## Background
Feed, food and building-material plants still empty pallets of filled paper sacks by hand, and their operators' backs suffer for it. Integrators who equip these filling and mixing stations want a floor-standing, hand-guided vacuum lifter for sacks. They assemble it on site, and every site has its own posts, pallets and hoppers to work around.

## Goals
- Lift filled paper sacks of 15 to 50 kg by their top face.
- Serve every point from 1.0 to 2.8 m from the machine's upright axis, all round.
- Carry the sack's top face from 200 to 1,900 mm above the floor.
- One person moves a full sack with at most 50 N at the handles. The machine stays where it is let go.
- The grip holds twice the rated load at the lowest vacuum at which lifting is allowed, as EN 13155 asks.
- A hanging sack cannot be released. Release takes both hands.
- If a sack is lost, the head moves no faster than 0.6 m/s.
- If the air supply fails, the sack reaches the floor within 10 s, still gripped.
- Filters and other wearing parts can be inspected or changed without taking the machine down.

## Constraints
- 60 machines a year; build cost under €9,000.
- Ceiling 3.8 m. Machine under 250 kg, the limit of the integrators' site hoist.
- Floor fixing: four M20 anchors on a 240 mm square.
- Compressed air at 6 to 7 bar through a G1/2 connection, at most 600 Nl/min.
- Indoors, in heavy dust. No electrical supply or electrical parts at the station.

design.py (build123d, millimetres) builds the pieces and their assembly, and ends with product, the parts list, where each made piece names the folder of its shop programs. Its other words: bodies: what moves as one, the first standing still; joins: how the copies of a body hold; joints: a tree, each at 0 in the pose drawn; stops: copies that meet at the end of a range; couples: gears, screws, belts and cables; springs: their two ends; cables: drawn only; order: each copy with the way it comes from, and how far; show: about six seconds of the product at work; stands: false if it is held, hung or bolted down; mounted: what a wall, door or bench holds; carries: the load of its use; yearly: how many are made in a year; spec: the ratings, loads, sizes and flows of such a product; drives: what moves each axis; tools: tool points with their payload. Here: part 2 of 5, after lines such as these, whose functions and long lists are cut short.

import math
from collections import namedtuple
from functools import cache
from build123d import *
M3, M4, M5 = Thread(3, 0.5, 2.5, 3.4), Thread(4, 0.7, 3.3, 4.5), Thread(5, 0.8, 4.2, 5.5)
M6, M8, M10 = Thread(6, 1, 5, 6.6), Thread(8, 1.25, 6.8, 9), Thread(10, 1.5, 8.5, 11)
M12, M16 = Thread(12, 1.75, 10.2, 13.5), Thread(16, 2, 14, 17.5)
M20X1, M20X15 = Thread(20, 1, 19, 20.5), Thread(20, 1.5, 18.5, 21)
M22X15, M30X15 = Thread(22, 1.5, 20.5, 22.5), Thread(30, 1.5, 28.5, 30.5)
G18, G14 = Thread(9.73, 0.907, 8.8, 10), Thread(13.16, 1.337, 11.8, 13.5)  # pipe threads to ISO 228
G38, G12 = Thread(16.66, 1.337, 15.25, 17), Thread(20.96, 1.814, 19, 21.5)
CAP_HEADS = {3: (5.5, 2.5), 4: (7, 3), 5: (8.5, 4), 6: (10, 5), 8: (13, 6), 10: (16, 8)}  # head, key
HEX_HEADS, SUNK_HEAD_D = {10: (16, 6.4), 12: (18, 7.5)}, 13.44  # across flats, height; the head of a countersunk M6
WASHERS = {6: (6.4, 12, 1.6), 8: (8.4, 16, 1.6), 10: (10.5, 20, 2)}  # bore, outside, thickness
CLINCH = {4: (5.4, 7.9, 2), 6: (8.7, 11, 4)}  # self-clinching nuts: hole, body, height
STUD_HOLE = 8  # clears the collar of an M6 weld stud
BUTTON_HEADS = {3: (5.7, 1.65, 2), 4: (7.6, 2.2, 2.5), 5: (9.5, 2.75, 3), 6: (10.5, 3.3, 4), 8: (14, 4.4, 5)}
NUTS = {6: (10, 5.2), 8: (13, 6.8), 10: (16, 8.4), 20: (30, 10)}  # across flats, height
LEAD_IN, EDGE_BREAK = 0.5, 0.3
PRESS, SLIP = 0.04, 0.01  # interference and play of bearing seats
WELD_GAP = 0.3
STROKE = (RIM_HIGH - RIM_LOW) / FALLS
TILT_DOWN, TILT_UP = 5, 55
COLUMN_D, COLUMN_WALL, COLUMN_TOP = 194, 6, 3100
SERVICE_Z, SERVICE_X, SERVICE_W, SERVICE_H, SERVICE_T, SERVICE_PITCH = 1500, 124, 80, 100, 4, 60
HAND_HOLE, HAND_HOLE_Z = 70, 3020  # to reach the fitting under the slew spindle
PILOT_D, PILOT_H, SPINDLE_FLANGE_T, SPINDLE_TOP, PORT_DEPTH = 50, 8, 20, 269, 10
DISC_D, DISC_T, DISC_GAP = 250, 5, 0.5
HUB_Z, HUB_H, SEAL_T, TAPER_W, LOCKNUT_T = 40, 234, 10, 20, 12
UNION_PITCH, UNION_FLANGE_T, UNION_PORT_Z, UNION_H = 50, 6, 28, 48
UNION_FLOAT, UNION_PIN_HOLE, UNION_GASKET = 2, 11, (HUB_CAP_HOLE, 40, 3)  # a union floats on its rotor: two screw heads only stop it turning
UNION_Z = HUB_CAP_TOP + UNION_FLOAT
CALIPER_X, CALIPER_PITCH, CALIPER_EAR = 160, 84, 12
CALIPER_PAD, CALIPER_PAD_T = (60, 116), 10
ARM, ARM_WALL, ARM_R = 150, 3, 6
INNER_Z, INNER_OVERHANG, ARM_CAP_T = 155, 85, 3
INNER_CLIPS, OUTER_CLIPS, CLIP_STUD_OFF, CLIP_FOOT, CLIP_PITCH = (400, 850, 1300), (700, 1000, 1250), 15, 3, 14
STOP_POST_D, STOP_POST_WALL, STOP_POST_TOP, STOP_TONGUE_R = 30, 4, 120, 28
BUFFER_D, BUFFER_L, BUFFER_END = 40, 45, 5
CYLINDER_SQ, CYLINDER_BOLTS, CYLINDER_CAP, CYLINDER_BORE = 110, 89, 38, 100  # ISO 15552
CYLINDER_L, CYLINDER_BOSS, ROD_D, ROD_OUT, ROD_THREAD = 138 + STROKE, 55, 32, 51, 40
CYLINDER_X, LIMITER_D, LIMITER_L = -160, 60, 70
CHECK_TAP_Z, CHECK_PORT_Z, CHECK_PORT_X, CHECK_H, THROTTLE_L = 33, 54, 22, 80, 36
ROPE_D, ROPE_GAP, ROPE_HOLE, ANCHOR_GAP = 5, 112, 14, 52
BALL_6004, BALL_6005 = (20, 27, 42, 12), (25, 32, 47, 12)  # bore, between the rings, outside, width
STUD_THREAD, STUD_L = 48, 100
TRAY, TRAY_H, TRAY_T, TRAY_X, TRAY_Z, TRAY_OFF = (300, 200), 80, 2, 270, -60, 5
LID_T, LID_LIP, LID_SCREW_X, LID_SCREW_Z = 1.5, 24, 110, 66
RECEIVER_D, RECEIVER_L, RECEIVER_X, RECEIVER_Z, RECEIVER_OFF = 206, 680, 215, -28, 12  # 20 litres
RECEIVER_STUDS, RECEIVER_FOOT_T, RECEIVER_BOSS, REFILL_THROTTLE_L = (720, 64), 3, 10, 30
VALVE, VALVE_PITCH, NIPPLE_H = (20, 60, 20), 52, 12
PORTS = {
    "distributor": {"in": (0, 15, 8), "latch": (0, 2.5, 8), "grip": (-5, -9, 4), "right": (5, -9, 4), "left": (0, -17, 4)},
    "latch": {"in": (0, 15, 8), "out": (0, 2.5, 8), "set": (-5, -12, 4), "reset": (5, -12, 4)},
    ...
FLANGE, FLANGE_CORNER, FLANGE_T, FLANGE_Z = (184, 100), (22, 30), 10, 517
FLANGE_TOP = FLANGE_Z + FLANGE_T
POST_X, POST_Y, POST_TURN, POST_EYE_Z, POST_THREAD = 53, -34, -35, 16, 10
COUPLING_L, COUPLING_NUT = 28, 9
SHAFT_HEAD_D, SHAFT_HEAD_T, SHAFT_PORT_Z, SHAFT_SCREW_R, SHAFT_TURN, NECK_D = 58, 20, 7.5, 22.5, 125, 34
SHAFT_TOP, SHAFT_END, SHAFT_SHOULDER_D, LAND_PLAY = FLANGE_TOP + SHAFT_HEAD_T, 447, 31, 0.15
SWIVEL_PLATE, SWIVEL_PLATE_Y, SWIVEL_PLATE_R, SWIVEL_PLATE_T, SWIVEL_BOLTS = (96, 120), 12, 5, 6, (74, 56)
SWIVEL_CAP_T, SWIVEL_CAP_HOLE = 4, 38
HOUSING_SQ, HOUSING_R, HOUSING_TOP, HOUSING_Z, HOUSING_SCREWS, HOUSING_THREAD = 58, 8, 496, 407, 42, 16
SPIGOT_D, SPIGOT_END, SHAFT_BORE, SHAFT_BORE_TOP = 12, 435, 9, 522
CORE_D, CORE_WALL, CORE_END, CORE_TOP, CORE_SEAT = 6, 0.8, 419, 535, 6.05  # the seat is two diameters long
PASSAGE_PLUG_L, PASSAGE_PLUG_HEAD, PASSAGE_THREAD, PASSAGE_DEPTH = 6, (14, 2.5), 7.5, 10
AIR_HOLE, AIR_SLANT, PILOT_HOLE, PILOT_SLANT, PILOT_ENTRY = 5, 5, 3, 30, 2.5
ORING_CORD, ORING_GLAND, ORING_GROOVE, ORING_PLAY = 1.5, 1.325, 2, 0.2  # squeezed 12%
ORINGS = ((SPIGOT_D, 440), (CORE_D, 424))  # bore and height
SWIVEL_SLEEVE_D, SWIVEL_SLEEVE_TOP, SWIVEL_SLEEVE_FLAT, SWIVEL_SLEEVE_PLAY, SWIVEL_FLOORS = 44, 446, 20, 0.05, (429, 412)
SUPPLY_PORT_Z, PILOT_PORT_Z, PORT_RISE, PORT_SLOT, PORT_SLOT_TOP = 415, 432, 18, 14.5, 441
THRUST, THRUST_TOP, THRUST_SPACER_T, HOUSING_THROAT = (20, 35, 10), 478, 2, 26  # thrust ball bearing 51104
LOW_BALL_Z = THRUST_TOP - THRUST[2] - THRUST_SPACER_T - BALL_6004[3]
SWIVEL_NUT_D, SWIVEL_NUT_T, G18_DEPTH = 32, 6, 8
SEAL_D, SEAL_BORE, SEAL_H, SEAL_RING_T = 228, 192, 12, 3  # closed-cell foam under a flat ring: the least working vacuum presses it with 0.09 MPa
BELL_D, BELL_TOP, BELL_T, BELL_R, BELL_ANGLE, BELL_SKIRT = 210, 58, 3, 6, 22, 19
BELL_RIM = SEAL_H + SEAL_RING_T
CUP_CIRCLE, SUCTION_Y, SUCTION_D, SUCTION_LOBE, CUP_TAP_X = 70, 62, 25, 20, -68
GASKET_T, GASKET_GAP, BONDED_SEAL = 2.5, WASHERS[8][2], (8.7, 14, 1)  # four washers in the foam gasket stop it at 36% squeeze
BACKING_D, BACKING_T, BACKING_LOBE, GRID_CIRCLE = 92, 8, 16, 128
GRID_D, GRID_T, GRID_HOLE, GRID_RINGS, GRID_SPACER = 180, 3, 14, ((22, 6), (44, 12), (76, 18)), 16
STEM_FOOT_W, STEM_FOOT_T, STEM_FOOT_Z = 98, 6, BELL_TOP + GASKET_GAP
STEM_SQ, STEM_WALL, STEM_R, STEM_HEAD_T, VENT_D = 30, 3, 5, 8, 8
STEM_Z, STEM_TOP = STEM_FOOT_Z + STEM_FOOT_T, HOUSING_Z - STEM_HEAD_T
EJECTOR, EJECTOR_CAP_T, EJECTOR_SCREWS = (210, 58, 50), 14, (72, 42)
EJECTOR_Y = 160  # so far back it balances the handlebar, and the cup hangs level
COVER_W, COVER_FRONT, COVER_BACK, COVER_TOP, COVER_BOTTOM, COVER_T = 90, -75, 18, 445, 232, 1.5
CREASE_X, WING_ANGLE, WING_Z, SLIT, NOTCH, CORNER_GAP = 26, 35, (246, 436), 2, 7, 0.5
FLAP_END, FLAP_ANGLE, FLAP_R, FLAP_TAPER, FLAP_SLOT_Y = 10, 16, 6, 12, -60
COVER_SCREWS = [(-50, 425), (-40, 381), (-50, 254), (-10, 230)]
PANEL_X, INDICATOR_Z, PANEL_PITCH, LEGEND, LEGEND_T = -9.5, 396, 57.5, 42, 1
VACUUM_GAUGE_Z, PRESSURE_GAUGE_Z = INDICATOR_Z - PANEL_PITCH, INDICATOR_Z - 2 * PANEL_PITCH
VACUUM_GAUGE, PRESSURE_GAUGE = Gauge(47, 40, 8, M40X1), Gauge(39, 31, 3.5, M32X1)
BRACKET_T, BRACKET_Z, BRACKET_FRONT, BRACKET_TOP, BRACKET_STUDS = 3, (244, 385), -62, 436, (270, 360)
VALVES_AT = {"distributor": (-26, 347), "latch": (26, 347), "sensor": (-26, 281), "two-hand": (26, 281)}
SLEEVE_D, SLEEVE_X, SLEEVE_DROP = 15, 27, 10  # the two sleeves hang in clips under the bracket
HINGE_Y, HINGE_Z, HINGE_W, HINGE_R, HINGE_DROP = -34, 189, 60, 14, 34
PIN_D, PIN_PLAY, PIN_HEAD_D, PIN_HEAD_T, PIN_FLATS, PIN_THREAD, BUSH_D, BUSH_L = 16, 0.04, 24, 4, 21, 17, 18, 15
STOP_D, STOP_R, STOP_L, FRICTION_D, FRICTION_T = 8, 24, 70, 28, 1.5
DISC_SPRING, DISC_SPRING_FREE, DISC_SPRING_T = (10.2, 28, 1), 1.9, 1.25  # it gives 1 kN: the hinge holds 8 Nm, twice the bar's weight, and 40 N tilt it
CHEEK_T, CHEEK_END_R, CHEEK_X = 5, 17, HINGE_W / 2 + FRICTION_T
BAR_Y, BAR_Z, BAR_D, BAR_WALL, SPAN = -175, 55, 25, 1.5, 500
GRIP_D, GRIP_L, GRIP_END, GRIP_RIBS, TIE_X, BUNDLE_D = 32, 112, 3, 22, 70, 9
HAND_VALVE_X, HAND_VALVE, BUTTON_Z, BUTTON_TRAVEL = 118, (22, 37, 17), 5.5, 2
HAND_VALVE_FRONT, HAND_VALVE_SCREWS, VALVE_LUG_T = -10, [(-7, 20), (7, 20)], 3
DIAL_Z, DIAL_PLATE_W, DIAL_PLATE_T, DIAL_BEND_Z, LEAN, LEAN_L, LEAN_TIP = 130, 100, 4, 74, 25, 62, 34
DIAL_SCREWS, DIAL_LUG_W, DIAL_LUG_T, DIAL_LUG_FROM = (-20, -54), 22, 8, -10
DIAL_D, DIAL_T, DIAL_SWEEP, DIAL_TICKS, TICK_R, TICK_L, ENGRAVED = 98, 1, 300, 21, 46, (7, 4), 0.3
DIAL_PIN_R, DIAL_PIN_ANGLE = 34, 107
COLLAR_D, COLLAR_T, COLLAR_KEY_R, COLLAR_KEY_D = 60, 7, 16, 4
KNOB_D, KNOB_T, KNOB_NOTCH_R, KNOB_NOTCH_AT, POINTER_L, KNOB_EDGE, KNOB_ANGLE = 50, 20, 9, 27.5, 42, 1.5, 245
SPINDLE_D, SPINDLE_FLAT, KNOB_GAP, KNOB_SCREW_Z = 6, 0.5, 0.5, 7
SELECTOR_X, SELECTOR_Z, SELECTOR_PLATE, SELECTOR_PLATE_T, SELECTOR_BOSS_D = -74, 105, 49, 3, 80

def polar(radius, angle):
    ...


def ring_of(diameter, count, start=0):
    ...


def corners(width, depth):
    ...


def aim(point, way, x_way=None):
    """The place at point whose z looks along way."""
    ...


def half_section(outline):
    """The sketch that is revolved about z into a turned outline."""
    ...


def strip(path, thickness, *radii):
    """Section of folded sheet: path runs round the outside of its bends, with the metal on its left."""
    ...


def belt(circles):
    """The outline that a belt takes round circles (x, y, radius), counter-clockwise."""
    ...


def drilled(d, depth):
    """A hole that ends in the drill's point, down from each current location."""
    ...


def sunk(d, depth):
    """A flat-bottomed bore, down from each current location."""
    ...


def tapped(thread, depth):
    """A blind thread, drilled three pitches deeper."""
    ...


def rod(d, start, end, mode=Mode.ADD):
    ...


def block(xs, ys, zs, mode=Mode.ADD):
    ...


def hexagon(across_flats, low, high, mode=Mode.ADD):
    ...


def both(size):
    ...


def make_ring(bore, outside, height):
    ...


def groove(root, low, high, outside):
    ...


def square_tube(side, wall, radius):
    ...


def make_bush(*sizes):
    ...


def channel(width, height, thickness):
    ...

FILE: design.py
def make_valve_box_lid():
    """Its outside lies on z = 0, and the lips point up."""
    with BuildPart() as lid:
        with BuildSketch(Plane.YZ):
            add(channel(TRAY[1] + 2 * LID_T, LID_LIP, LID_T))
        extrude(amount=TRAY[0] / 2, both=True)
        with Locations(Plane.XZ), Locations((0, TRAY_H + LID_T - LID_SCREW_Z)), GridLocations(2 * LID_SCREW_X, 0, 2, 1):
            Hole(M4.clear / 2)
    return lid.part


# ================================================================ hanger and swivel
def make_top_flange():
    (x, y), (back, down) = (FLANGE[0] / 2, FLANGE[1] / 2), FLANGE_CORNER
    end = [(x - back, -y), (x, down - y), (x, y - down), (x - back, y)]
    with BuildPart() as flange:
        with BuildSketch() as outline:
            Polygon(*end, *[(-u, -v) for u, v in end], align=None)
            fillet(outline.vertices(), 4)
            Circle(NECK_D / 2 + 0.15, mode=Mode.SUBTRACT)
        extrude(amount=FLANGE_T)
        with GridLocations(ROPE_GAP, 0, 2, 1):
            Hole(M10.d / 2)
        with PolarLocations(SHAFT_SCREW_R, 2, SHAFT_TURN + 90):
            Hole(M5.d / 2)
        with Locations((-POST_X, POST_Y), (POST_X, POST_Y)):
            Hole(M6.d / 2)
    return flange.part


def below_flange(z):
    return z - FLANGE_TOP


SHAFT_SEAT = BALL_6005[0] + 0.01  # k5
SHAFT_OUTLINE = [(d, below_flange(z), *edge) for d, z, *edge in [
    (0, SPIGOT_END), (SPIGOT_D, SPIGOT_END, 1), (SPIGOT_D, SHAFT_END), (THRUST[0], SHAFT_END, 0.8), (THRUST[0], THRUST_TOP + 1), (BALL_6005[0] - LAND_PLAY, THRUST_TOP + 1, 1),
    (BALL_6005[0] - LAND_PLAY, HOUSING_TOP - BALL_6005[3] - 1), (SHAFT_SEAT, HOUSING_TOP - BALL_6005[3]), (SHAFT_SEAT, HOUSING_TOP),
    (SHAFT_SHOULDER_D, HOUSING_TOP), (NECK_D, HOUSING_TOP + 1.5), (NECK_D, FLANGE_TOP), (SHAFT_HEAD_D, FLANGE_TOP), (SHAFT_HEAD_D, SHAFT_TOP, 1), (0, SHAFT_TOP)]]
SHAFT_RELIEF = (THRUST[0] - 1.6, below_flange(LOW_BALL_Z + 2), below_flange(LOW_BALL_Z + 4))
SHAFT_DRILLINGS = [  # start, way, diameter, depth: from the supply port up to the room under the plug, and from the pilot port down into the bore
    ((SHAFT_HEAD_D / 2, 0, SHAFT_PORT_Z), (-polar(1, AIR_SLANT)[0], 0, polar(1, AIR_SLANT)[1]), AIR_HOLE, SHAFT_HEAD_D / 2 - 1),
    ((-SHAFT_HEAD_D / 2, 0, SHAFT_PORT_Z + PILOT_ENTRY), (polar(1, PILOT_SLANT)[0], 0, -polar(1, PILOT_SLANT)[1]), PILOT_HOLE, SHAFT_HEAD_D / 2 + 2)]


def make_swivel_shaft():
    """Hangs by its head on z = 0. Supply air enters on +x, and the pilot pressure leaves on -x."""
    with BuildPart() as shaft:
        revolve(half_section(SHAFT_OUTLINE), Axis.Z)
        groove(*SHAFT_RELIEF, NECK_D)
        Hole(CORE_SEAT / 2)
        with Locations(aim((0, 0, below_flange(SPIGOT_END)), (0, 0, -1))):
            drilled(SHAFT_BORE, SHAFT_BORE_TOP - SPIGOT_END)
        with Locations((0, 0, SHAFT_HEAD_T)):
            drilled(G18.core, PASSAGE_DEPTH)
            sunk(G18.d, PASSAGE_THREAD)
        with Locations([aim((x, 0, SHAFT_PORT_Z), (x, 0, 0)) for x in both(SHAFT_HEAD_D)]):
            tapped(G18, G18_DEPTH + 1)
        for start, direction, d, depth in SHAFT_DRILLINGS:
            with Locations(aim(start, -Vector(direction))):
                drilled(d, depth)
        with GridLocations(0, 2 * SHAFT_SCREW_R, 1, 2):
            Hole(M5.clear / 2)
    return shaft.part


CORE_BORE = CORE_D - 2 * CORE_WALL
CORE_OUTLINE = [(CORE_BORE, 0), (CORE_D, 0, LEAD_IN), (CORE_D, CORE_TOP - CORE_END), (CORE_BORE, CORE_TOP - CORE_END)]


def make_core_tube():
    """Bonded in the shaft's head; its lower end runs in the small seal."""
    with BuildPart() as tube:
        revolve(half_section(CORE_OUTLINE), Axis.Z)
    return tube.part


SWIVEL_SLEEVE_H, SWIVEL_SLEEVE_FIT = SWIVEL_SLEEVE_TOP - HOUSING_Z, SWIVEL_SLEEVE_D - SWIVEL_SLEEVE_PLAY
SWIVEL_SLEEVE_OUTLINE = [(0, 0), (SWIVEL_SLEEVE_FIT, 0), (SWIVEL_SLEEVE_FIT, SWIVEL_SLEEVE_H, 1), (0, SWIVEL_SLEEVE_H)]
SLEEVE_BORES = [(d + ORING_PLAY, SWIVEL_SLEEVE_TOP - floor) for (d, _), floor in zip(ORINGS, SWIVEL_FLOORS)]  # diameter, depth
ORING_GROOVES = [(d + 2 * ORING_GLAND, *[z - HOUSING_Z + edge for edge in both(ORING_GROOVE)]) for d, z in ORINGS]  # diameter, from and to


def make_swivel_sleeve():
    """It holds both O-rings, so that they run on steel and pass over no port as they go on."""
    with BuildPart() as sleeve:
        revolve(half_section(SWIVEL_SLEEVE_OUTLINE), Axis.Z)
        block(both(SWIVEL_SLEEVE_D), (SWIVEL_SLEEVE_FLAT, SWIVEL_SLEEVE_D), (0, SWIVEL_SLEEVE_H), Mode.SUBTRACT)
        with Locations((0, 0, SWIVEL_SLEEVE_H)):
            for d, depth in SLEEVE_BORES:
                drilled(d, depth)
            CounterSinkHole(1, SLEEVE_BORES[0][0] / 2 + LEAD_IN, 1, 90)
        for d, low, high in ORING_GROOVES:
            groove(0, low, high, d)
        with Locations([aim((0, SWIVEL_SLEEVE_FLAT, z - HOUSING_Z), (0, 1, 0)) for z in (SUPPLY_PORT_Z, PILOT_PORT_Z)]):
            tapped(G18, G18_DEPTH)
            drilled(AIR_HOLE, SWIVEL_SLEEVE_FLAT)
    return sleeve.part


HOUSING_H = HOUSING_TOP - HOUSING_Z
TOP_BORES = [(BALL_6005[2], BALL_6005[3]), (SWIVEL_CAP_HOLE, BALL_6005[3] + 1.5)]  # diameter, depth
LOW_BORES = [(SWIVEL_SLEEVE_D, SWIVEL_SLEEVE_H), (BALL_6004[2] - PRESS / 2, LOW_BALL_Z + BALL_6004[3] + 0.5 - HOUSING_Z), (THRUST[1] + 0.2, THRUST_TOP - HOUSING_Z)]


def make_swivel_housing():
    """The sleeve's two elbows stand in the slot in its back, and keep the sleeve from turning."""
    with BuildPart() as housing:
        with BuildSketch():
            RectangleRounded(HOUSING_SQ, HOUSING_SQ, HOUSING_R)
        extrude(amount=HOUSING_H)
        with BuildSketch(Plane.XY.offset(HOUSING_H)):
            with Locations((0, SWIVEL_PLATE_Y)):
                RectangleRounded(*SWIVEL_PLATE, SWIVEL_PLATE_R)
        extrude(amount=-SWIVEL_PLATE_T)
        Hole(HOUSING_THROAT / 2)
        for face, bores in ((Pos(0, 0, HOUSING_H), TOP_BORES), (Rot(180, 0, 0), LOW_BORES)):
            with Locations(face):
                for d, depth in bores:
                    sunk(d, depth)
                CounterSinkHole(1, bores[0][0] / 2 + LEAD_IN, 1, 90)
        with Locations(Rot(180, 0, 0)), Locations((0, 0, -LOW_BORES[0][1])):
            CounterSinkHole(1, LOW_BORES[1][0] / 2 + EDGE_BREAK, 1, 90)
        block(both(PORT_SLOT), (0, HOUSING_SQ), (0, PORT_SLOT_TOP - HOUSING_Z), Mode.SUBTRACT)
        with GridLocations(*SWIVEL_BOLTS, 2, 2):
            Hole(M6.clear / 2)
        with Locations(Rot(180, 0, 0)), GridLocations(HOUSING_SCREWS, HOUSING_SCREWS, 2, 2):
            tapped(M8, HOUSING_THREAD)
    return housing.part


def make_swivel_cap():
    with BuildPart() as cap:
        with BuildSketch():
            with Locations((0, SWIVEL_PLATE_Y)):
                RectangleRounded(*SWIVEL_PLATE, SWIVEL_PLATE_R)
            Circle(SWIVEL_CAP_HOLE / 2, mode=Mode.SUBTRACT)
            with GridLocations(*SWIVEL_BOLTS, 2, 2):
                Circle(M6.clear / 2, mode=Mode.SUBTRACT)
        extrude(amount=SWIVEL_CAP_T)
    return cap.part


# ================================================================ stem and cup
def make_stem():
    with BuildPart() as stem:
        extrude(square_tube(STEM_SQ, STEM_WALL, STEM_R), STEM_TOP - STEM_Z)
    return stem.part


def make_stem_head():
    with BuildPart() as plate:
        with BuildSketch():
            RectangleRounded(HOUSING_SQ + 4, HOUSING_SQ + 4, HOUSING_R)
            Circle(VENT_D / 2, mode=Mode.SUBTRACT)
            with GridLocations(HOUSING_SCREWS, HOUSING_SCREWS, 2, 2):
                Circle(M8.clear / 2, mode=Mode.SUBTRACT)
        extrude(amount=STEM_HEAD_T)
    return plate.part


def cup_holes(d):
    """Four M8 on a 70 circle and the suction port, cut from the current sketch."""
    with PolarLocations(CUP_CIRCLE / 2, 4, 45):
        Circle(d / 2, mode=Mode.SUBTRACT)
    with Locations((0, SUCTION_Y)):
        Circle(SUCTION_D / 2, mode=Mode.SUBTRACT)


def make_stem_foot():
    """It reaches back under the filter, and widens under the ejector."""
    with BuildPart() as foot:
        with BuildSketch() as outline:
            Circle(STEM_FOOT_W / 2)
            Rectangle(STEM_FOOT_W, EJECTOR_Y, align=(Align.CENTER, Align.MIN))
            with Locations((0, EJECTOR_Y)):
                Rectangle(*EJECTOR[:2])
            fillet([v for v in outline.vertices() if v.Y > SUCTION_Y], 6)
            cup_holes(M8.clear)
        extrude(amount=STEM_FOOT_T)
        with Locations((0, SUCTION_Y), (0, EJECTOR_Y)), GridLocations(*EJECTOR_SCREWS, 2, 2):
            Hole(M5.d / 2)
    return foot.part


def make_cup_gasket():
    with BuildPart() as gasket:
        with BuildSketch():
            add(belt([(0, 0, STEM_FOOT_W / 2), (0, SUCTION_Y, SUCTION_LOBE)]))
            cup_holes(WASHERS[8][1] + 0.5)
        extrude(amount=GASKET_T)
    return gasket.part


BELL_H = BELL_TOP - BELL_RIM
BELL_CONE_H = BELL_TOP - BELL_SKIRT
BELL_PATH = [(0, 0), (BELL_D / 2 - BELL_CONE_H * math.tan(math.radians(BELL_ANGLE)), 0), (BELL_D / 2, BELL_CONE_H), (BELL_D / 2, BELL_H)]


def make_bell():
    """Mouth up, as it is spun."""
    with BuildPart() as bell:
        with BuildSketch(Plane.XZ):
            add(strip(BELL_PATH, BELL_T, BELL_R, BELL_R))
        revolve(axis=Axis.Z)
        with PolarLocations(CUP_CIRCLE / 2, 4, 45):
            Hole(M8.clear / 2)
        with Locations((0, SUCTION_Y)):
            Hole(SUCTION_D / 2)
        with Locations((-CUP_TAP_X, 0)):
            Hole(G18.clear / 2)
    return bell.part


def make_seal_ring():
    """Welded under the bell's rim, it spreads the suction over the whole foam."""
    return make_ring(SEAL_BORE, SEAL_D, SEAL_RING_T)


def make_cup_seal():
    return make_ring(SEAL_BORE, SEAL_D, SEAL_H)


GRID_POSTS = ring_of(GRID_CIRCLE, 3, 30)


def make_backing_plate():
    with BuildPart() as plate:
        with BuildSketch() as outline:
            Circle(BACKING_D / 2)
            for (x, y), width in [*[(post, BACKING_LOBE) for post in GRID_POSTS], ((0, SUCTION_Y), 2 * SUCTION_LOBE)]:
                SlotCenterPoint((x / 2, y / 2), (x, y), width)
            fillet([v for v in outline.vertices() if abs(Vector(v).length - BACKING_D / 2) < 0.01 and abs(v.Y) > 1], 4)
        extrude(amount=BACKING_T)
        with PolarLocations(CUP_CIRCLE / 2, 4, 45):
            Hole(M8.d / 2)
        with Locations(GRID_POSTS):
            Hole(M5.d / 2)
        with Locations((0, SUCTION_Y)):
            Hole(SUCTION_D / 2)
    return plate.part


def make_grid():
    with BuildPart() as grid:
        with BuildSketch():
            Circle(GRID_D / 2)
            Circle(GRID_HOLE / 2, mode=Mode.SUBTRACT)
            for radius, count in GRID_RINGS:
                with PolarLocations(radius, count):
                    Circle(GRID_HOLE / 2, mode=Mode.SUBTRACT)
            with Locations(GRID_POSTS):
                Circle(M5.clear / 2, mode=Mode.SUBTRACT)
        extrude(amount=GRID_T)
    return grid.part


# ================================================================ control box, about the swivel's axis and at its height on the head
def flap_z(y):
    return COVER_BOTTOM - (y - COVER_FRONT) * math.tan(math.radians(FLAP_ANGLE))


def make_control_cover():
    half, t, front = COVER_W / 2, COVER_T, COVER_FRONT
    wing_y, edge, corner = front + (half - CREASE_X) * math.tan(math.radians(WING_ANGLE)), CREASE_X - 1, 5
    slope = Plane((0, front, COVER_BOTTOM), x_dir=(1, 0, 0), z_dir=(0, *polar(1, 90 - FLAP_ANGLE)))
    flap, slot = [(y - front) / math.cos(math.radians(FLAP_ANGLE)) for y in (FLAP_END, FLAP_SLOT_Y)]
    with BuildPart() as cover:
        with BuildSketch(Plane.YZ.offset(t + CORNER_GAP - half)):  # roof, face and the sloping flap
            add(strip([(COVER_BACK, COVER_TOP), (front, COVER_TOP), (front, COVER_BOTTOM), (FLAP_END, flap_z(FLAP_END))], t, t, FLAP_R))
        extrude(amount=COVER_W - t - CORNER_GAP)
        block((-half, corner - half), (front, front + corner + 3), (COVER_BOTTOM - corner, COVER_TOP), Mode.SUBTRACT)
        block((edge, half), (front, front + t), (WING_Z[0] - SLIT, WING_Z[1] + SLIT), Mode.SUBTRACT)
        with BuildSketch(slope):
            Polygon((half, slot), (half + 1, slot), (half + 1, flap), (half - FLAP_TAPER, flap), align=None)
            with Locations((0, flap)):
                RectangleRounded(STEM_SQ + 2, 2 * (flap - slot), 1.5)
        extrude(amount=2 * t, both=True, mode=Mode.SUBTRACT)
        with BuildSketch(Plane.XY.offset(COVER_TOP)):
            with Locations((0, half)):
                RectangleRounded(HOUSING_SQ + 3, HOUSING_SQ + 3 + COVER_W, HOUSING_R)
        extrude(amount=-t, mode=Mode.SUBTRACT)
        with BuildSketch(Plane.XY.offset(COVER_BOTTOM + 8)):  # left bend and wall
            add(strip([(-half, front + corner + 3), (-half, front), (corner - half, front)], t, t))
        extrude(amount=COVER_TOP - COVER_BOTTOM - 8 - corner)
        with BuildSketch(Plane.YZ.offset(-half)):
            Polygon((front + corner + 1, flap_z(front + corner + 1)), (FLAP_END, flap_z(FLAP_END)), (COVER_BACK, flap_z(FLAP_END)), (COVER_BACK, COVER_TOP - t), (front + corner + 1, COVER_TOP - t), align=None)
        extrude(amount=t)
        with BuildSketch(Plane.XY.offset(WING_Z[0])):  # wing and right wall
            add(strip([(edge, front), (CREASE_X, front), (half, wing_y), (half, COVER_BACK)], t, t, t))
        extrude(amount=WING_Z[1] - WING_Z[0])
        with BuildSketch(Plane.XZ.offset(-front)):
            with Locations((edge - NOTCH / 2, WING_Z[1] + SLIT - NOTCH / 2), (edge - NOTCH / 2, WING_Z[0] - NOTCH / 2 + 1)):
                Rectangle(NOTCH, NOTCH)
            for z, thread in ((INDICATOR_Z, M22X15), (VACUUM_GAUGE_Z, VACUUM_GAUGE.thread), (PRESSURE_GAUGE_Z, PRESSURE_GAUGE.thread)):
                with Locations((PANEL_X, z)):
                    Circle(thread.clear / 2)
        extrude(amount=-t, mode=Mode.SUBTRACT)
        with Locations([aim((-half, y, z), (-1, 0, 0)) for y, z in COVER_SCREWS]):
            sunk(M6.clear, t)
    return cover.part


def make_legend_plate():
    with BuildPart() as plate:
        with BuildSketch():
            RectangleRounded(LEGEND, LEGEND, 1.5)
            Circle(M22X15.clear / 2, mode=Mode.SUBTRACT)
        extrude(amount=LEGEND_T)
    return plate.part


def make_valve_bracket():
    t, left, back = BRACKET_T, COVER_T - COVER_W / 2, STEM_SQ / 2 + BRACKET_T
    heel = back - 3 * t
    with BuildPart() as bracket:
        with BuildSketch(Plane.XY.offset(BRACKET_Z[0])):
            add(strip([(-left - 1, back), (left, back), (left, heel - t)], t, t))
        extrude(amount=BRACKET_Z[1] - BRACKET_Z[0])
        with BuildSketch(Plane.YZ.offset(left)):
            Polygon((BRACKET_FRONT, flap_z(BRACKET_FRONT) + 5), (heel, flap_z(heel) + 5), (heel, BRACKET_TOP), (BRACKET_FRONT, BRACKET_TOP), align=None)
            with Locations(COVER_SCREWS):
                Circle(CLINCH[6][0] / 2, mode=Mode.SUBTRACT)
        extrude(amount=t)
        with Locations(Plane.XZ):
            with Locations([(0, z) for z in BRACKET_STUDS]):
                Hole(STUD_HOLE / 2)
            with Locations(*VALVES_AT.values()), GridLocations(0, VALVE_PITCH, 1, 2):
                Hole(CLINCH[4][0] / 2)
    return bracket.part


# ================================================================ handlebar
def make_hinge_block():
    """Bored along z; x points forward and y up."""
    back = HINGE_Y + STEM_SQ / 2
    with BuildPart() as hinge:
        with BuildSketch() as outline:
            Polygon((back, -HINGE_DROP), (HINGE_R, -HINGE_DROP), (HINGE_R, HINGE_R), (back, HINGE_R), align=None)
            fillet(outline.vertices().group_by(Axis.X)[-1], 5)
        extrude(amount=HINGE_W / 2, both=True)
        Hole(BUSH_D / 2)
        with Locations((0, -STOP_R)):
            Hole(STOP_D / 2)
    return hinge.part


PIN_SHANK = 2 * (CHEEK_X + CHEEK_T) - 1  # ends inside the far cheek, so that the nut squeezes the fork
PIN_OUTLINE = [(0, -PIN_HEAD_T), (PIN_HEAD_D, -PIN_HEAD_T, 1), (PIN_HEAD_D, 0), (PIN_D - PIN_PLAY, 0), (PIN_D - PIN_PLAY, PIN_SHANK, LEAD_IN),
               (M10.d, PIN_SHANK), (M10.d, PIN_SHANK + PIN_THREAD + 2, 1), (0, PIN_SHANK + PIN_THREAD + 2)]
PIN_RELIEF = (7.7, PIN_SHANK, PIN_SHANK + 3)


def make_hinge_pin():
    with BuildPart() as pin:
        revolve(half_section(PIN_OUTLINE), Axis.Z)
        groove(*PIN_RELIEF, M10.d)
        with PolarLocations(PIN_FLATS / 2, 2):  # a spanner holds it while the friction is set
            Box(PIN_HEAD_D, PIN_HEAD_D, PIN_HEAD_T, align=(Align.MIN, Align.CENTER, Align.MAX), mode=Mode.SUBTRACT)
    return pin.part


FRICTION_WASHER = (PIN_D + 0.3, FRICTION_D, FRICTION_T)


def make_friction_washer():
    return make_bush(*FRICTION_WASHER)


@cache
def make_cheek():
    """About the hinge; x points forward and y up."""
    bar, first = (HINGE_Y - BAR_Y, BAR_Z - HINGE_Z), -90 - TILT_UP
    slot = STOP_D + 0.4
    slack = math.degrees(0.2 / STOP_R)
    with BuildPart() as cheek:
        with BuildSketch():
            add(belt([(0, 0, HINGE_R), (*polar(STOP_R, first), 11), (*polar(STOP_R, first + 30), 12), (*bar, CHEEK_END_R)]))
            Circle(PIN_D / 2 - 1, mode=Mode.SUBTRACT)
            with Locations(bar):
                Circle((BAR_D + WELD_GAP) / 2, mode=Mode.SUBTRACT)
            with BuildLine(mode=Mode.PRIVATE):
                track = CenterArc((0, 0), STOP_R, first + slack, TILT_UP + TILT_DOWN - 2 * slack)
            SlotArc(track, slot, mode=Mode.SUBTRACT)
        extrude(amount=CHEEK_T)
        Hole(PIN_D / 2)
    return cheek.part


BAR_L = SPAN - 2 * GRIP_END


def make_handlebar():
    with BuildPart() as bar:
        with BuildSketch(Plane.YZ):
            Circle(BAR_D / 2)
            Circle(BAR_D / 2 - BAR_WALL, mode=Mode.SUBTRACT)
        extrude(amount=BAR_L / 2, both=True)
    return bar.part


def make_dial_lug():
    with BuildPart() as lug:
        with BuildSketch():
            with Locations((0, (DIAL_LUG_FROM - LEAN_L) / 2)):
                RectangleRounded(DIAL_LUG_W, LEAN_L + DIAL_LUG_FROM, 3)
        extrude(amount=DIAL_LUG_T)
        with Locations([(0, y) for y in DIAL_SCREWS]):
            Hole(M6.d / 2)
    return lug.part


@cache
def make_valve_lug():
    with BuildPart() as lug:
        with BuildSketch():
            with Locations((0, HAND_VALVE_FRONT + HAND_VALVE[1] / 2)):
                RectangleRounded(HAND_VALVE[0] + 2, HAND_VALVE[1], 2)
        extrude(amount=VALVE_LUG_T)
        with Locations(HAND_VALVE_SCREWS):
            Hole(M3.d / 2)
    return lug.part


DIAL_PIN = polar(DIAL_PIN_R, DIAL_PIN_ANGLE)
LEAN_FACE = Plane((0, DIAL_BEND_Z - DIAL_Z, 0), x_dir=(1, 0, 0), z_dir=(0, *polar(1, 90 + LEAN)))


def make_dial_plate():
    """Its face lies on z = 0, about the dial's centre; the foot leans back."""
    half, t, bend = DIAL_PLATE_W / 2, DIAL_PLATE_T, DIAL_BEND_Z - DIAL_Z
    back, down = polar(LEAN_L, 180 + LEAN)
    with BuildPart() as plate:
        with BuildSketch(Plane.YZ):
            add(strip([(half, 0), (bend, 0), (bend + back, down)], t, 2 * t))
        extrude(amount=half, both=True)
        with BuildSketch():
            Rectangle(DIAL_PLATE_W, half, align=(Align.CENTER, Align.MIN))
            Circle(half, mode=Mode.SUBTRACT)
            Circle(M20X1.clear / 2)
            with Locations(DIAL_PIN):
                Circle(M3.clear / 2)
        extrude(amount=-t, mode=Mode.SUBTRACT)
        with BuildSketch(LEAN_FACE):
            Polygon((half, -3), (LEAN_TIP / 2, -LEAN_L), (half, -LEAN_L), align=None)
            mirror(about=Plane.YZ)
            with Locations([(0, y) for y in DIAL_SCREWS]):
                Circle(M6.clear / 2)
        extrude(amount=2 * t, both=True, mode=Mode.SUBTRACT)
    return plate.part


DIAL_MARKS = [(KNOB_ANGLE + 45 - DIAL_SWEEP * k / (DIAL_TICKS - 1), TICK_L[k % 2]) for k in range(DIAL_TICKS)]  # angle, length


def make_dial():
    with BuildPart() as dial:
        with BuildSketch():
            Circle(DIAL_D / 2)
            Circle(M20X1.clear / 2, mode=Mode.SUBTRACT)
            with Locations(DIAL_PIN):
                Circle(M3.clear / 2, mode=Mode.SUBTRACT)
        extrude(amount=DIAL_T)
        with BuildSketch(Plane.XY.offset(DIAL_T)):
            for angle, length in DIAL_MARKS:
                with Locations(polar(TICK_R - length / 2, angle)):
                    Rectangle(length, ENGRAVED, rotation=angle)
        extrude(amount=-ENGRAVED, mode=Mode.SUBTRACT)
    return dial.part


SELECTOR_AT = (SELECTOR_X, SELECTOR_Z - DIAL_Z)


def make_selector_plate():
    with BuildPart() as plate:
        with BuildSketch():
            Circle(SELECTOR_BOSS_D / 2)
            with Locations((SELECTOR_X - SELECTOR_PLATE / 2, SELECTOR_AT[1] - 1)):
                RectangleRounded(SELECTOR_PLATE / 2 - SELECTOR_X, SELECTOR_PLATE, 2, align=(Align.MIN, Align.CENTER))
            Circle(M20X1.clear / 2, mode=Mode.SUBTRACT)
            with Locations(SELECTOR_AT):
                Circle(M22X15.clear / 2, mode=Mode.SUBTRACT)
        extrude(amount=SELECTOR_PLATE_T)
        with Locations(DIAL_PIN):
            Hole(M3.d / 2)
    return plate.part


COLLAR_OUTLINE = [(M20X1.d, 0), (COLLAR_D, 0), (COLLAR_D, COLLAR_T, 1.5), (M20X1.d, COLLAR_T)]


def make_collar():
    """The regulator's panel nut; a pin spanner fits the two holes."""
    with BuildPart() as collar:
        revolve(half_section(COLLAR_OUTLINE), Axis.Z)
        with PolarLocations(COLLAR_KEY_R, 2):
            Hole(COLLAR_KEY_D / 2)
    return collar.part


KNOB_SCREW_ANGLE = 135


def make_knob():
    """Four lobes; the one on +x is drawn out into the pointer."""
    with BuildPart() as knob:
        with BuildSketch() as outline:
            Circle(KNOB_D / 2)
            Polygon((0, 0), polar(KNOB_D / 2, -36), (POINTER_L + 2, 0), polar(KNOB_D / 2, 36), align=None)
            with PolarLocations(KNOB_NOTCH_AT, 4, 45):
                Circle(KNOB_NOTCH_R, mode=Mode.SUBTRACT)
            fillet([v for v in outline.vertices() if v.X > POINTER_L], 2)
            fillet([v for v in outline.vertices() if v.X < KNOB_D / 2 and abs(v.Y) > 1], 3)
        extrude(amount=KNOB_T)
        chamfer(knob.faces().sort_by(Axis.Z)[-1].edges(), KNOB_EDGE)
        Hole(SPINDLE_D / 2)
        rod(M4.d, (0, 0, KNOB_SCREW_Z), (*polar(KNOB_D / 2, KNOB_SCREW_ANGLE), KNOB_SCREW_Z), Mode.SUBTRACT)
    return knob.part


# ================================================================ standard parts
def shank(d, length):
    return [(0, -length), (0.8 * d, -length), (d, 0.1 * d - length), (d, 0)]


@cache
def make_cap_screw(d, length):
    head, key = CAP_HEADS[d]
    with BuildPart() as screw:
        revolve(half_section([*shank(d, length), (head, 0), (head, d, d / 10), (0, d)]), Axis.Z)
        hexagon(key, 0.45 * d, d, Mode.SUBTRACT)
    return screw.part


@cache
def make_hex_bolt(d, length):
    flats, height = HEX_HEADS[d]
    with BuildPart() as bolt:
        revolve(half_section([*shank(d, length), (0, 0)]), Axis.Z)
        hexagon(flats, 0, height)
    return bolt.part


@cache
def make_sunk_screw(length):
    """M6; the top of its head is on z = 0."""
    with BuildPart() as screw:
        revolve(half_section([*shank(M6.d, length)[:-1], (M6.d, (M6.d - SUNK_HEAD_D) / 2), (SUNK_HEAD_D, 0), (0, 0)]), Axis.Z)
        hexagon(4, -2.5, 0, Mode.SUBTRACT)
    return screw.part


@cache
def make_button_screw(d, length):
    head, height, key = BUTTON_HEADS[d]
    with BuildPart() as screw:
        revolve(half_section([*shank(d, length), (head, 0), (head, 0.15 * height), (0.85 * head, 0.5 * height), (0.5 * head, height), (0, height)]), Axis.Z)
        hexagon(key, 0.4 * height, height, Mode.SUBTRACT)
    return screw.part


@cache
def make_cover_screw():
    with BuildPart() as screw:
        revolve(half_section([*shank(6, 10), (12, 0), (12, 1.5), (8, 1.5), (8, 5), (10.5, 5), (10.5, 13, 1), (0, 13)]), Axis.Z)
        hexagon(4, 9, 13, Mode.SUBTRACT)
    return screw.part


@cache
def make_set_screw(d, length):
    with BuildPart() as screw:
        revolve(half_section([*shank(d, length), (0, 0)]), Axis.Z)
        hexagon(d / 2, -d / 2, 0, Mode.SUBTRACT)
    return screw.part


def make_passage_plug():
    """G1/8 to ISO 228; its head tightens and seals on z = 0."""
    head, height = PASSAGE_PLUG_HEAD
    with BuildPart() as plug:
        revolve(half_section([*shank(G18.d, PASSAGE_PLUG_L), (head, 0), (head, height, LEAD_IN), (0, height)]), Axis.Z)
        hexagon(5, height - 4, height, Mode.SUBTRACT)
    return plug.part


@cache
def make_nut(d, insert=0):
    flats, height = NUTS[d]
    with BuildPart() as nut:
        hexagon(flats, 0, height)
        if insert:
            rod(flats - 1, (0, 0, height), (0, 0, height + insert))
        Hole(d / 2)
    return nut.part


@cache
def make_locknut(d, outside, height):
    """Slotted bearing nut; its narrow face bears on z = 0."""
    with BuildPart() as nut:
        face = (d + outside) / 2
        revolve(half_section([(d, 0), (face, 0), (outside, (outside - face) / 3), (outside, height), (d, height)]), Axis.Z)
        with PolarLocations(outside / 2, 4):
            Box(outside / 12, outside / 10, 2 * height, mode=Mode.SUBTRACT)
    return nut.part


@cache
def make_clinch_nut(d):
    hole, body, height = CLINCH[d]
    with BuildPart() as nut:
        revolve(half_section([(d, -0.9), (hole, -0.9), (hole, 0), (body, 0), (body, height), (d, height)]), Axis.Z)
    return nut.part


@cache
def make_weld_stud(length):
    with BuildPart() as stud:
        revolve(half_section([(0, 0), (7.5, 0), (7.5, 0.8), (M6.d, 0.8), (M6.d, length, LEAD_IN), (0, length)]), Axis.Z)
    return stud.part


@cache
def make_panel_nut(thread, height=5):
    with BuildPart() as nut:
        hexagon(round(thread.d) + 4, 0, height)
        Hole(thread.d / 2)
    return nut.part


@cache
def make_ball_ring(sizes, outer):
    bore, middle, outside, width = sizes
    with BuildPart() as ring:
        revolve(half_section([(middle, 0), (outside, 0, 0.3), (outside, width, 0.3), (middle, width)] if outer else [(bore, 0), (middle, 0), (middle, width), (bore, width)]), Axis.Z)
    return ring.part


@cache
def make_taper_ring(pivot, cup):
    """Cup or cone with its rollers; the cone's large end is on z = 0."""
    large, small = pivot.outside - 6, pivot.outside - 16
    with BuildPart() as ring:
        revolve(half_section([(large + 0.04, 0), (pivot.outside, 0, 1), (pivot.outside, TAPER_W, 1), (small + 0.04, TAPER_W)] if cup else
                             [(pivot.bore, 0, 1), (large, 0), (small, TAPER_W), (pivot.bore, TAPER_W, 1)]), Axis.Z)
    return ring.part


@cache
def make_shaft_seal(pivot):
    lip, outside = pivot.seal, pivot.seal_seat
    with BuildPart() as seal:
        revolve(half_section([(lip + 3, 0), (outside, 0), (outside, SEAL_T, 1), (outside - 5, SEAL_T), (outside - 5, 3), (lip + 6, 3), (lip + 4, 8), (lip, 8), (lip, 6)]), Axis.Z)
    return seal.part


def make_thrust_ring(housing):
    """The shaft's washer with the balls, or the housing's washer above it."""
    bore, outside, height = THRUST
    with BuildPart() as ring:
        revolve(half_section([(bore + 1, 7), (outside, 7), (outside, height, 0.4), (bore + 1, height)] if housing else
                             [(bore, 0), (outside - 0.4, 0), (outside - 0.4, 3), (outside - 3, 3), (outside - 3, 7), (bore + 3, 7), (bore + 3, 3), (bore, 3)]), Axis.Z)
    return ring.part


def make_disc_spring():
    """As it is fitted, nearly flat; its rim bears on z = 0."""
    bore, outside, thickness = DISC_SPRING
    with BuildPart() as spring:
        revolve(half_section([(bore, DISC_SPRING_T - thickness), (outside - 2, 0), (outside, 0), (outside, thickness), (bore + 2, DISC_SPRING_T), (bore, DISC_SPRING_T)]), Axis.Z)
    return spring.part


@cache
def make_o_ring(bore, cord):
    with BuildPart() as ring:
        Torus((bore + cord) / 2, cord / 2)
    return ring.part


@cache
def make_dowel(d, length):
    with BuildPart() as dowel:
        revolve(half_section([(0, 0), (d, 0, d / 10), (d, length, d / 10), (0, length)]), Axis.Z)
    return dowel.part


@cache
def make_grommet(hole, wall):
    with BuildPart() as grommet:
        revolve(half_section([(hole - 4, 2), (hole + 5, 2, 1), (hole + 5, 0), (hole, 0), (hole, -wall), (hole + 3, -wall), (hole + 3, -wall - 1.5), (hole - 4, -wall - 1.5)]), Axis.Z)
    return grommet.part


def make_hand_hole_plug():
    """About the column's axis, whose curve it takes: flange, neck and bead."""
    bore = COLUMN_D - 2 * COLUMN_WALL
    with BuildPart() as plug:
        for d, inside, outside in ((HAND_HOLE + 10, COLUMN_D, COLUMN_D + 4), (HAND_HOLE, bore, COLUMN_D), (HAND_HOLE + 3, bore - 3, bore)):
            with BuildPart():
                Cylinder(outside / 2, 2 * d)
                Cylinder(inside / 2, 2 * d, mode=Mode.SUBTRACT)
                rod(d, (0, 0, 0), (outside, 0, 0), Mode.INTERSECT)
    return plug.part


def make_elbow_buffer():
    """Along z from its open end."""
    bore = STOP_POST_D - 0.4
    with BuildPart() as buffer:
        revolve(half_section([(bore, 0, 1), (BUFFER_D, 0, 1), (BUFFER_D, BUFFER_L, 3), (0, BUFFER_L), (0, BUFFER_L - BUFFER_END), (bore, BUFFER_L - BUFFER_END)]), Axis.Z)
    return buffer.part


@cache
def make_hose_clip():
    """The stud goes through the foot at the origin; the hoses run along x."""
    end = -CLIP_STUD_OFF - CLIP_PITCH - 8
    with BuildPart() as clip:
        block((-7, 7), (end, 7), (0, CLIP_FOOT))
        block((-7, 7), (end, 7 - CLIP_STUD_OFF), (CLIP_FOOT, 17))
        for d, y in ((10.5, -CLIP_STUD_OFF), (6.5, -CLIP_STUD_OFF - CLIP_PITCH)):
            rod(d, (-7, y, 9.5), (7, y, 9.5), Mode.SUBTRACT)
        Hole(STUD_HOLE / 2)
    return clip.part

@cache
def make_sleeve_clip():
    """An edge clip with its cable tie: the bracket's edge stands on z = 0, and the sleeve runs under it along y."""
    with BuildPart() as clip:
        block(both(10), both(BRACKET_T + 3), (-2, 6))
        block(both(10), both(BRACKET_T), (0, 6), Mode.SUBTRACT)
        for d, mode in ((SLEEVE_D + 2.4, Mode.ADD), (SLEEVE_D + 0.2, Mode.SUBTRACT)):
            rod(d, (0, -2.2, -SLEEVE_DROP), (0, 2.2, -SLEEVE_DROP), mode)
    return clip.part


# ================================================================ bought units
def nipple(d, start, way, length=NIPPLE_H):
    """A push-in connection on a valve: collar and collet."""
    start, way = Vector(start), Vector(way)
    rod(d, start, start + way * (length - 2))
    rod(d - 1.5, start, start + way * length)


@cache
def make_fitting(thread, flats, tube, elbow=0, rise=12):
    """Push-in fitting whose thread points down; an elbow's outlet points to +x."""
    body, reach = min(tube + 4, flats + 1), 7
    with BuildPart() as fitting:
        rod(thread.d, (0, 0, -reach), (0, 0, 0))
        hexagon(flats, 0, 5)
        rod(min(body, flats) - 0.4, (0, 0, 5), (0, 0, rise + 7))
        if elbow:
            nipple(body - 2, (0, 0, rise), (1, 0, 0), elbow)
        rod(tube - 3, (0, 0, -reach), (0, 0, rise if elbow else rise + 7), Mode.SUBTRACT)
        if elbow:
            rod(min(tube - 3.4, 5), (0, 0, rise), (elbow, 0, rise), Mode.SUBTRACT)
    return fitting.part


def make_coupling(tube):
    """Joins a spiral's tail to the link that runs on to the swivel: a union nut on z = 0, and a spring guard beyond it."""
    turns = [(tube + d, z + dz) for z in range(COUPLING_NUT + 1, COUPLING_L, 3) for d, dz in ((1.6, 0), (4, 0.7), (4, 1.6), (1.6, 2.3))]
    with BuildPart() as coupling:
        revolve(half_section([(0, 0), (tube + 1.6, 0), *turns, (tube + 1.6, COUPLING_L), (0, COUPLING_L)]), Axis.Z)
        hexagon(tube + 4, 0, COUPLING_NUT)
        Hole(tube / 2)
    return coupling.part


def make_service_unit():
    """Its wall bracket lies on x = 0."""
    with BuildPart() as unit:
        block((0, 4), both(40), both(SERVICE_PITCH + 20))
        block((4, 66), both(130), both(40))
        rod(46, (36, 34, -20), (36, 34, -125))  # filter bowl
        rod(14, (36, 34, -125), (36, 34, -140))
        rod(40, (40, 34, 20), (40, 34, 75))  # regulator
        rod(38, (66, 34, 0), (84, 34, 0))  # gauge
        rod(30, (36, -34, 20), (36, -34, 42))  # lockable shut-off valve
        rod(G12.d, (36, -65, 0), (36, -50, 0), Mode.SUBTRACT)  # supply port, G1/2 to ISO 228
        nipple(18, (36, 65, 0), (0, 1, 0), 18)
        for z in both(SERVICE_PITCH):
            rod(M6.clear, (0, 0, z), (4, 0, z), Mode.SUBTRACT)
    return unit.part


@cache
def make_union_body():
    with BuildPart() as body:
        revolve(half_section([(14.04, 0), (UNION_PITCH + 20, 0), (UNION_PITCH + 20, UNION_FLANGE_T), (36, UNION_FLANGE_T), (36, UNION_H, 2), (14.04, UNION_H)]), Axis.Z)
        nipple(17, (15, 0, UNION_PORT_Z), (1, 0, 0), 20)
        nipple(11, (*polar(15, -45), UNION_PORT_Z), (*polar(1, -45), 0), 16)
        with GridLocations(0, UNION_PITCH, 1, 2):
            Hole(UNION_PIN_HOLE / 2)
    return body.part


@cache
def make_union_rotor():
    """A key in its top screws it into the spindle; the body runs between its two collars."""
    top = UNION_Z - SPINDLE_TOP + UNION_H + 3
    with BuildPart() as rotor:
        rod(G38.d, (0, 0, 1 - PORT_DEPTH), (0, 0, 0))
        rod(22, (0, 0, 0), (0, 0, UNION_Z - SPINDLE_TOP - 0.05))
        rod(14, (0, 0, 0), (0, 0, top))
        rod(22, (0, 0, top - 2.95), (0, 0, top))
        rod(9, (0, 0, 1 - PORT_DEPTH), (0, 0, top - 12), Mode.SUBTRACT)
        hexagon(8, top - 6, top, Mode.SUBTRACT)
    return rotor.part


CALIPER_TOP = INNER_Z - ARM / 2 - CALIPER_PAD_T


@cache
def make_caliper():
    """Drawn released, about the brake disc's axis."""
    rim, disc = DISC_D / 2, SPINDLE_FLANGE_T
    with BuildPart() as caliper:
        block((rim - 23, CALIPER_X + 12), both(52), (5, disc + DISC_T + 12))
        block((rim + 12, CALIPER_X + 12), both(52), (5, CALIPER_TOP))
        block((CALIPER_X - 12, CALIPER_X + 12), both(CALIPER_PITCH + 22), (CALIPER_TOP - CALIPER_EAR, CALIPER_TOP))
        rod(50, (rim - 2, 0, disc + DISC_T + 6), (rim - 2, 0, CALIPER_TOP - 6))  # spring and release piston
        block((rim - 30, rim + 3), both(60), (disc - 0.4, disc + DISC_T + 0.4), Mode.SUBTRACT)
        nipple(11, (rim - 2, -23, 50), (0, -1, 0), 16)
        with Locations((CALIPER_X, 0, 0)), GridLocations(0, CALIPER_PITCH, 1, 2):
            Hole(M8.clear / 2)
    return caliper.part


def make_cylinder():
    """Along z from its rear face; the ports are on -y."""
    with BuildPart() as cylinder:
        for z in (0, CYLINDER_L - CYLINDER_CAP):
            with BuildSketch(Plane.XY.offset(z)):
                RectangleRounded(CYLINDER_SQ, CYLINDER_SQ, 8)
            extrude(amount=CYLINDER_CAP)
        rod(CYLINDER_BORE + 6, (0, 0, 0), (0, 0, CYLINDER_L))
        rod(CYLINDER_BOSS, (0, 0, 0), (0, 0, CYLINDER_L + 38))
        for x, y in corners(CYLINDER_BOLTS, CYLINDER_BOLTS):
            rod(10, (x, y, CYLINDER_CAP), (x, y, CYLINDER_L - CYLINDER_CAP))
            rod(M10.d, (x, y, 0), (x, y, 20), Mode.SUBTRACT)
            rod(M10.d, (x, y, CYLINDER_L), (x, y, CYLINDER_L - 20), Mode.SUBTRACT)
        rod(CYLINDER_BORE, (0, 0, CYLINDER_CAP), (0, 0, CYLINDER_L - CYLINDER_CAP), Mode.SUBTRACT)
        rod(ROD_D + 0.04, (0, 0, CYLINDER_CAP), (0, 0, CYLINDER_L + 38), Mode.SUBTRACT)
        port = CYLINDER_L - CYLINDER_CAP / 2
        rod(G12.d, (0, -CYLINDER_SQ / 2, port), (0, 16 - CYLINDER_SQ / 2, port), Mode.SUBTRACT)
        rod(10, (0, -36, port + 5), (0, -36, port - CYLINDER_CAP), Mode.SUBTRACT)
        rod(20, (0, -CYLINDER_SQ / 2, CYLINDER_CAP / 2), (0, -CYLINDER_SQ / 2 - 10, CYLINDER_CAP / 2))  # breather
    return cylinder.part


def make_piston_rod():
    """Along z from the rod's shoulder."""
    rear = CYLINDER_CAP - CYLINDER_L - ROD_OUT
    front, piston = rear + CYLINDER_L - 2 * CYLINDER_CAP - STROKE, CYLINDER_BORE - 0.06
    with BuildPart() as piston_rod:
        revolve(half_section([(0, rear), (piston, rear, 1), (piston, front, 1), (ROD_D, front), (ROD_D, 0, 1), (M20X15.d, 0), (M20X15.d, ROD_THREAD, 1), (0, ROD_THREAD)]), Axis.Z)
    return piston_rod.part


def make_speed_limiter():
    """On the cylinder's rear face, along z. The hollow rod pumps oil through its two flow regulators, which the screws set."""
    with BuildPart() as limiter:
        revolve(half_section([(0, 0), (LIMITER_D, 0), (LIMITER_D, LIMITER_L, 2), (0, LIMITER_L)]), Axis.Z)
        for x in both(LIMITER_D / 2):
            rod(12, (x, 0, LIMITER_L), (x, 0, LIMITER_L + 10))
    return limiter.part


def make_check_valve():
    """The lift line comes in on +x. The tap on -y is on the cylinder's side of the seat, and the pilot port is on top."""
    with BuildPart() as valve:
        rod(G12.d, (0, 0, -13), (0, 0, 0))
        rod(24, (0, 0, 0), (0, 0, 24))
        rod(32, (0, 0, 24), (0, 0, CHECK_H - 10))
        hexagon(27, CHECK_H - 10, CHECK_H)
        rod(24, (0, 0, CHECK_PORT_Z), (CHECK_PORT_X, 0, CHECK_PORT_Z))
        rod(G38.d, (CHECK_PORT_X, 0, CHECK_PORT_Z), (CHECK_PORT_X - PORT_DEPTH, 0, CHECK_PORT_Z), Mode.SUBTRACT)
        nipple(9, (0, -15, CHECK_TAP_Z), (0, -1, 0))
        nipple(9, (0, 0, CHECK_H), (0, 0, 1))
    return valve.part


def make_lowering_throttle():
    """Along z from the port that it is screwed into; its locked needle is on +x."""
    with BuildPart() as throttle:
        rod(G38.d, (0, 0, 1 - PORT_DEPTH), (0, 0, 0))
        hexagon(22, 0, THROTTLE_L)
        rod(10, (0, 0, THROTTLE_L / 2), (22, 0, THROTTLE_L / 2))
        nipple(17, (0, 0, THROTTLE_L), (0, 0, 1))
    return throttle.part


RECEIVER_AXIS, RECEIVER_END = RECEIVER_OFF + RECEIVER_D / 2, RECEIVER_L / 2 + RECEIVER_BOSS


def make_receiver():
    """Along x, with its feet on z = 0. The port is on +x, the safety valve on -x and the drain on -y."""
    with BuildPart() as receiver:
        rod(RECEIVER_D, (-RECEIVER_L / 2, 0, RECEIVER_AXIS), (RECEIVER_L / 2, 0, RECEIVER_AXIS))
        fillet(receiver.edges().filter_by(GeomType.CIRCLE), 60)
        for side in (-1, 1):
            block(sorted((side * (RECEIVER_L / 2 - 80), side * (RECEIVER_STUDS[0] / 2 + 12))), both(RECEIVER_STUDS[1] + 18), (0, RECEIVER_FOOT_T))
            block(sorted((side * (RECEIVER_L / 2 - 80), side * (RECEIVER_L / 2 - 70))), both(RECEIVER_STUDS[1] + 18), (0, RECEIVER_AXIS / 2))
        rod(28, (-RECEIVER_END, 0, RECEIVER_AXIS), (RECEIVER_END, 0, RECEIVER_AXIS))
        rod(G38.d, (RECEIVER_END, 0, RECEIVER_AXIS), (RECEIVER_END - PORT_DEPTH, 0, RECEIVER_AXIS), Mode.SUBTRACT)
        rod(17, (0, 0, RECEIVER_AXIS), (-RECEIVER_END - 30, 0, RECEIVER_AXIS))
        rod(17, (0, 0, RECEIVER_AXIS), (0, -RECEIVER_D / 2 - 20, RECEIVER_AXIS))
        with GridLocations(*RECEIVER_STUDS, 2, 2):
            Hole(STUD_HOLE / 2)
    return receiver.part


def make_refill_throttle():
    """Along z from the receiver's port; its locked needle is on +x. It slows the air on its way in, and lets it out freely."""
    with BuildPart() as throttle:
        rod(G38.d, (0, 0, 1 - PORT_DEPTH), (0, 0, 0))
        hexagon(22, 0, REFILL_THROTTLE_L)
        rod(10, (0, 0, 8), (22, 0, 8))
        rod(G38.d, (0, 0, REFILL_THROTTLE_L), (0, 0, REFILL_THROTTLE_L - PORT_DEPTH), Mode.SUBTRACT)
    return throttle.part


RECEIVER_PORTS = {"in": 14, "out": 32}  # along the valve


def make_receiver_valve():
    """Along z from the refill throttle. Air comes in through the non-return seat and leaves from behind it; both tubes point to +x."""
    with BuildPart() as valve:
        rod(G38.d, (0, 0, 1 - PORT_DEPTH), (0, 0, 0))
        hexagon(22, 0, 44)
        for z in RECEIVER_PORTS.values():
            nipple(13, (8, 0, z), (1, 0, 0), NIPPLE_H + 4)
    return valve.part


def make_whistle():
    """Its shoulder bears on z = 0, outside the box."""
    with BuildPart() as whistle:
        revolve(half_section([(0, -10), (M12.d, -10), (M12.d, 0), (18, 0), (18, 30, 1), (0, 30)]), Axis.Z)
        block((3, 10), both(20), (12, 18), Mode.SUBTRACT)  # the mouth
        nipple(9, (0, 0, -10), (0, 0, -1), 10)
    return whistle.part


@cache
def make_rope_stud():
    """Threaded from z = 0; the rope leaves the swaged end."""
    with BuildPart() as stud:
        revolve(half_section([(0, 0), (M10.d, 0, 0.8), (M10.d, STUD_L, 1), (ROPE_D + 0.2, STUD_L), (ROPE_D + 0.2, STUD_THREAD + 6), (0, STUD_THREAD + 6)]), Axis.Z)
    return stud.part


def make_valve(name):
    """Air valve on z = 0, its push-in ports on top."""
    width, length, height = VALVE
    with BuildPart() as valve:
        with BuildSketch():
            RectangleRounded(width, length, 2)
        extrude(amount=height)
        for x, y, tube in PORTS[name].values():
            nipple(tube + 4, (x, y, height), (0, 0, 1))
        with GridLocations(0, VALVE_PITCH, 1, 2):
            Hole(M4.clear / 2)
    return valve.part
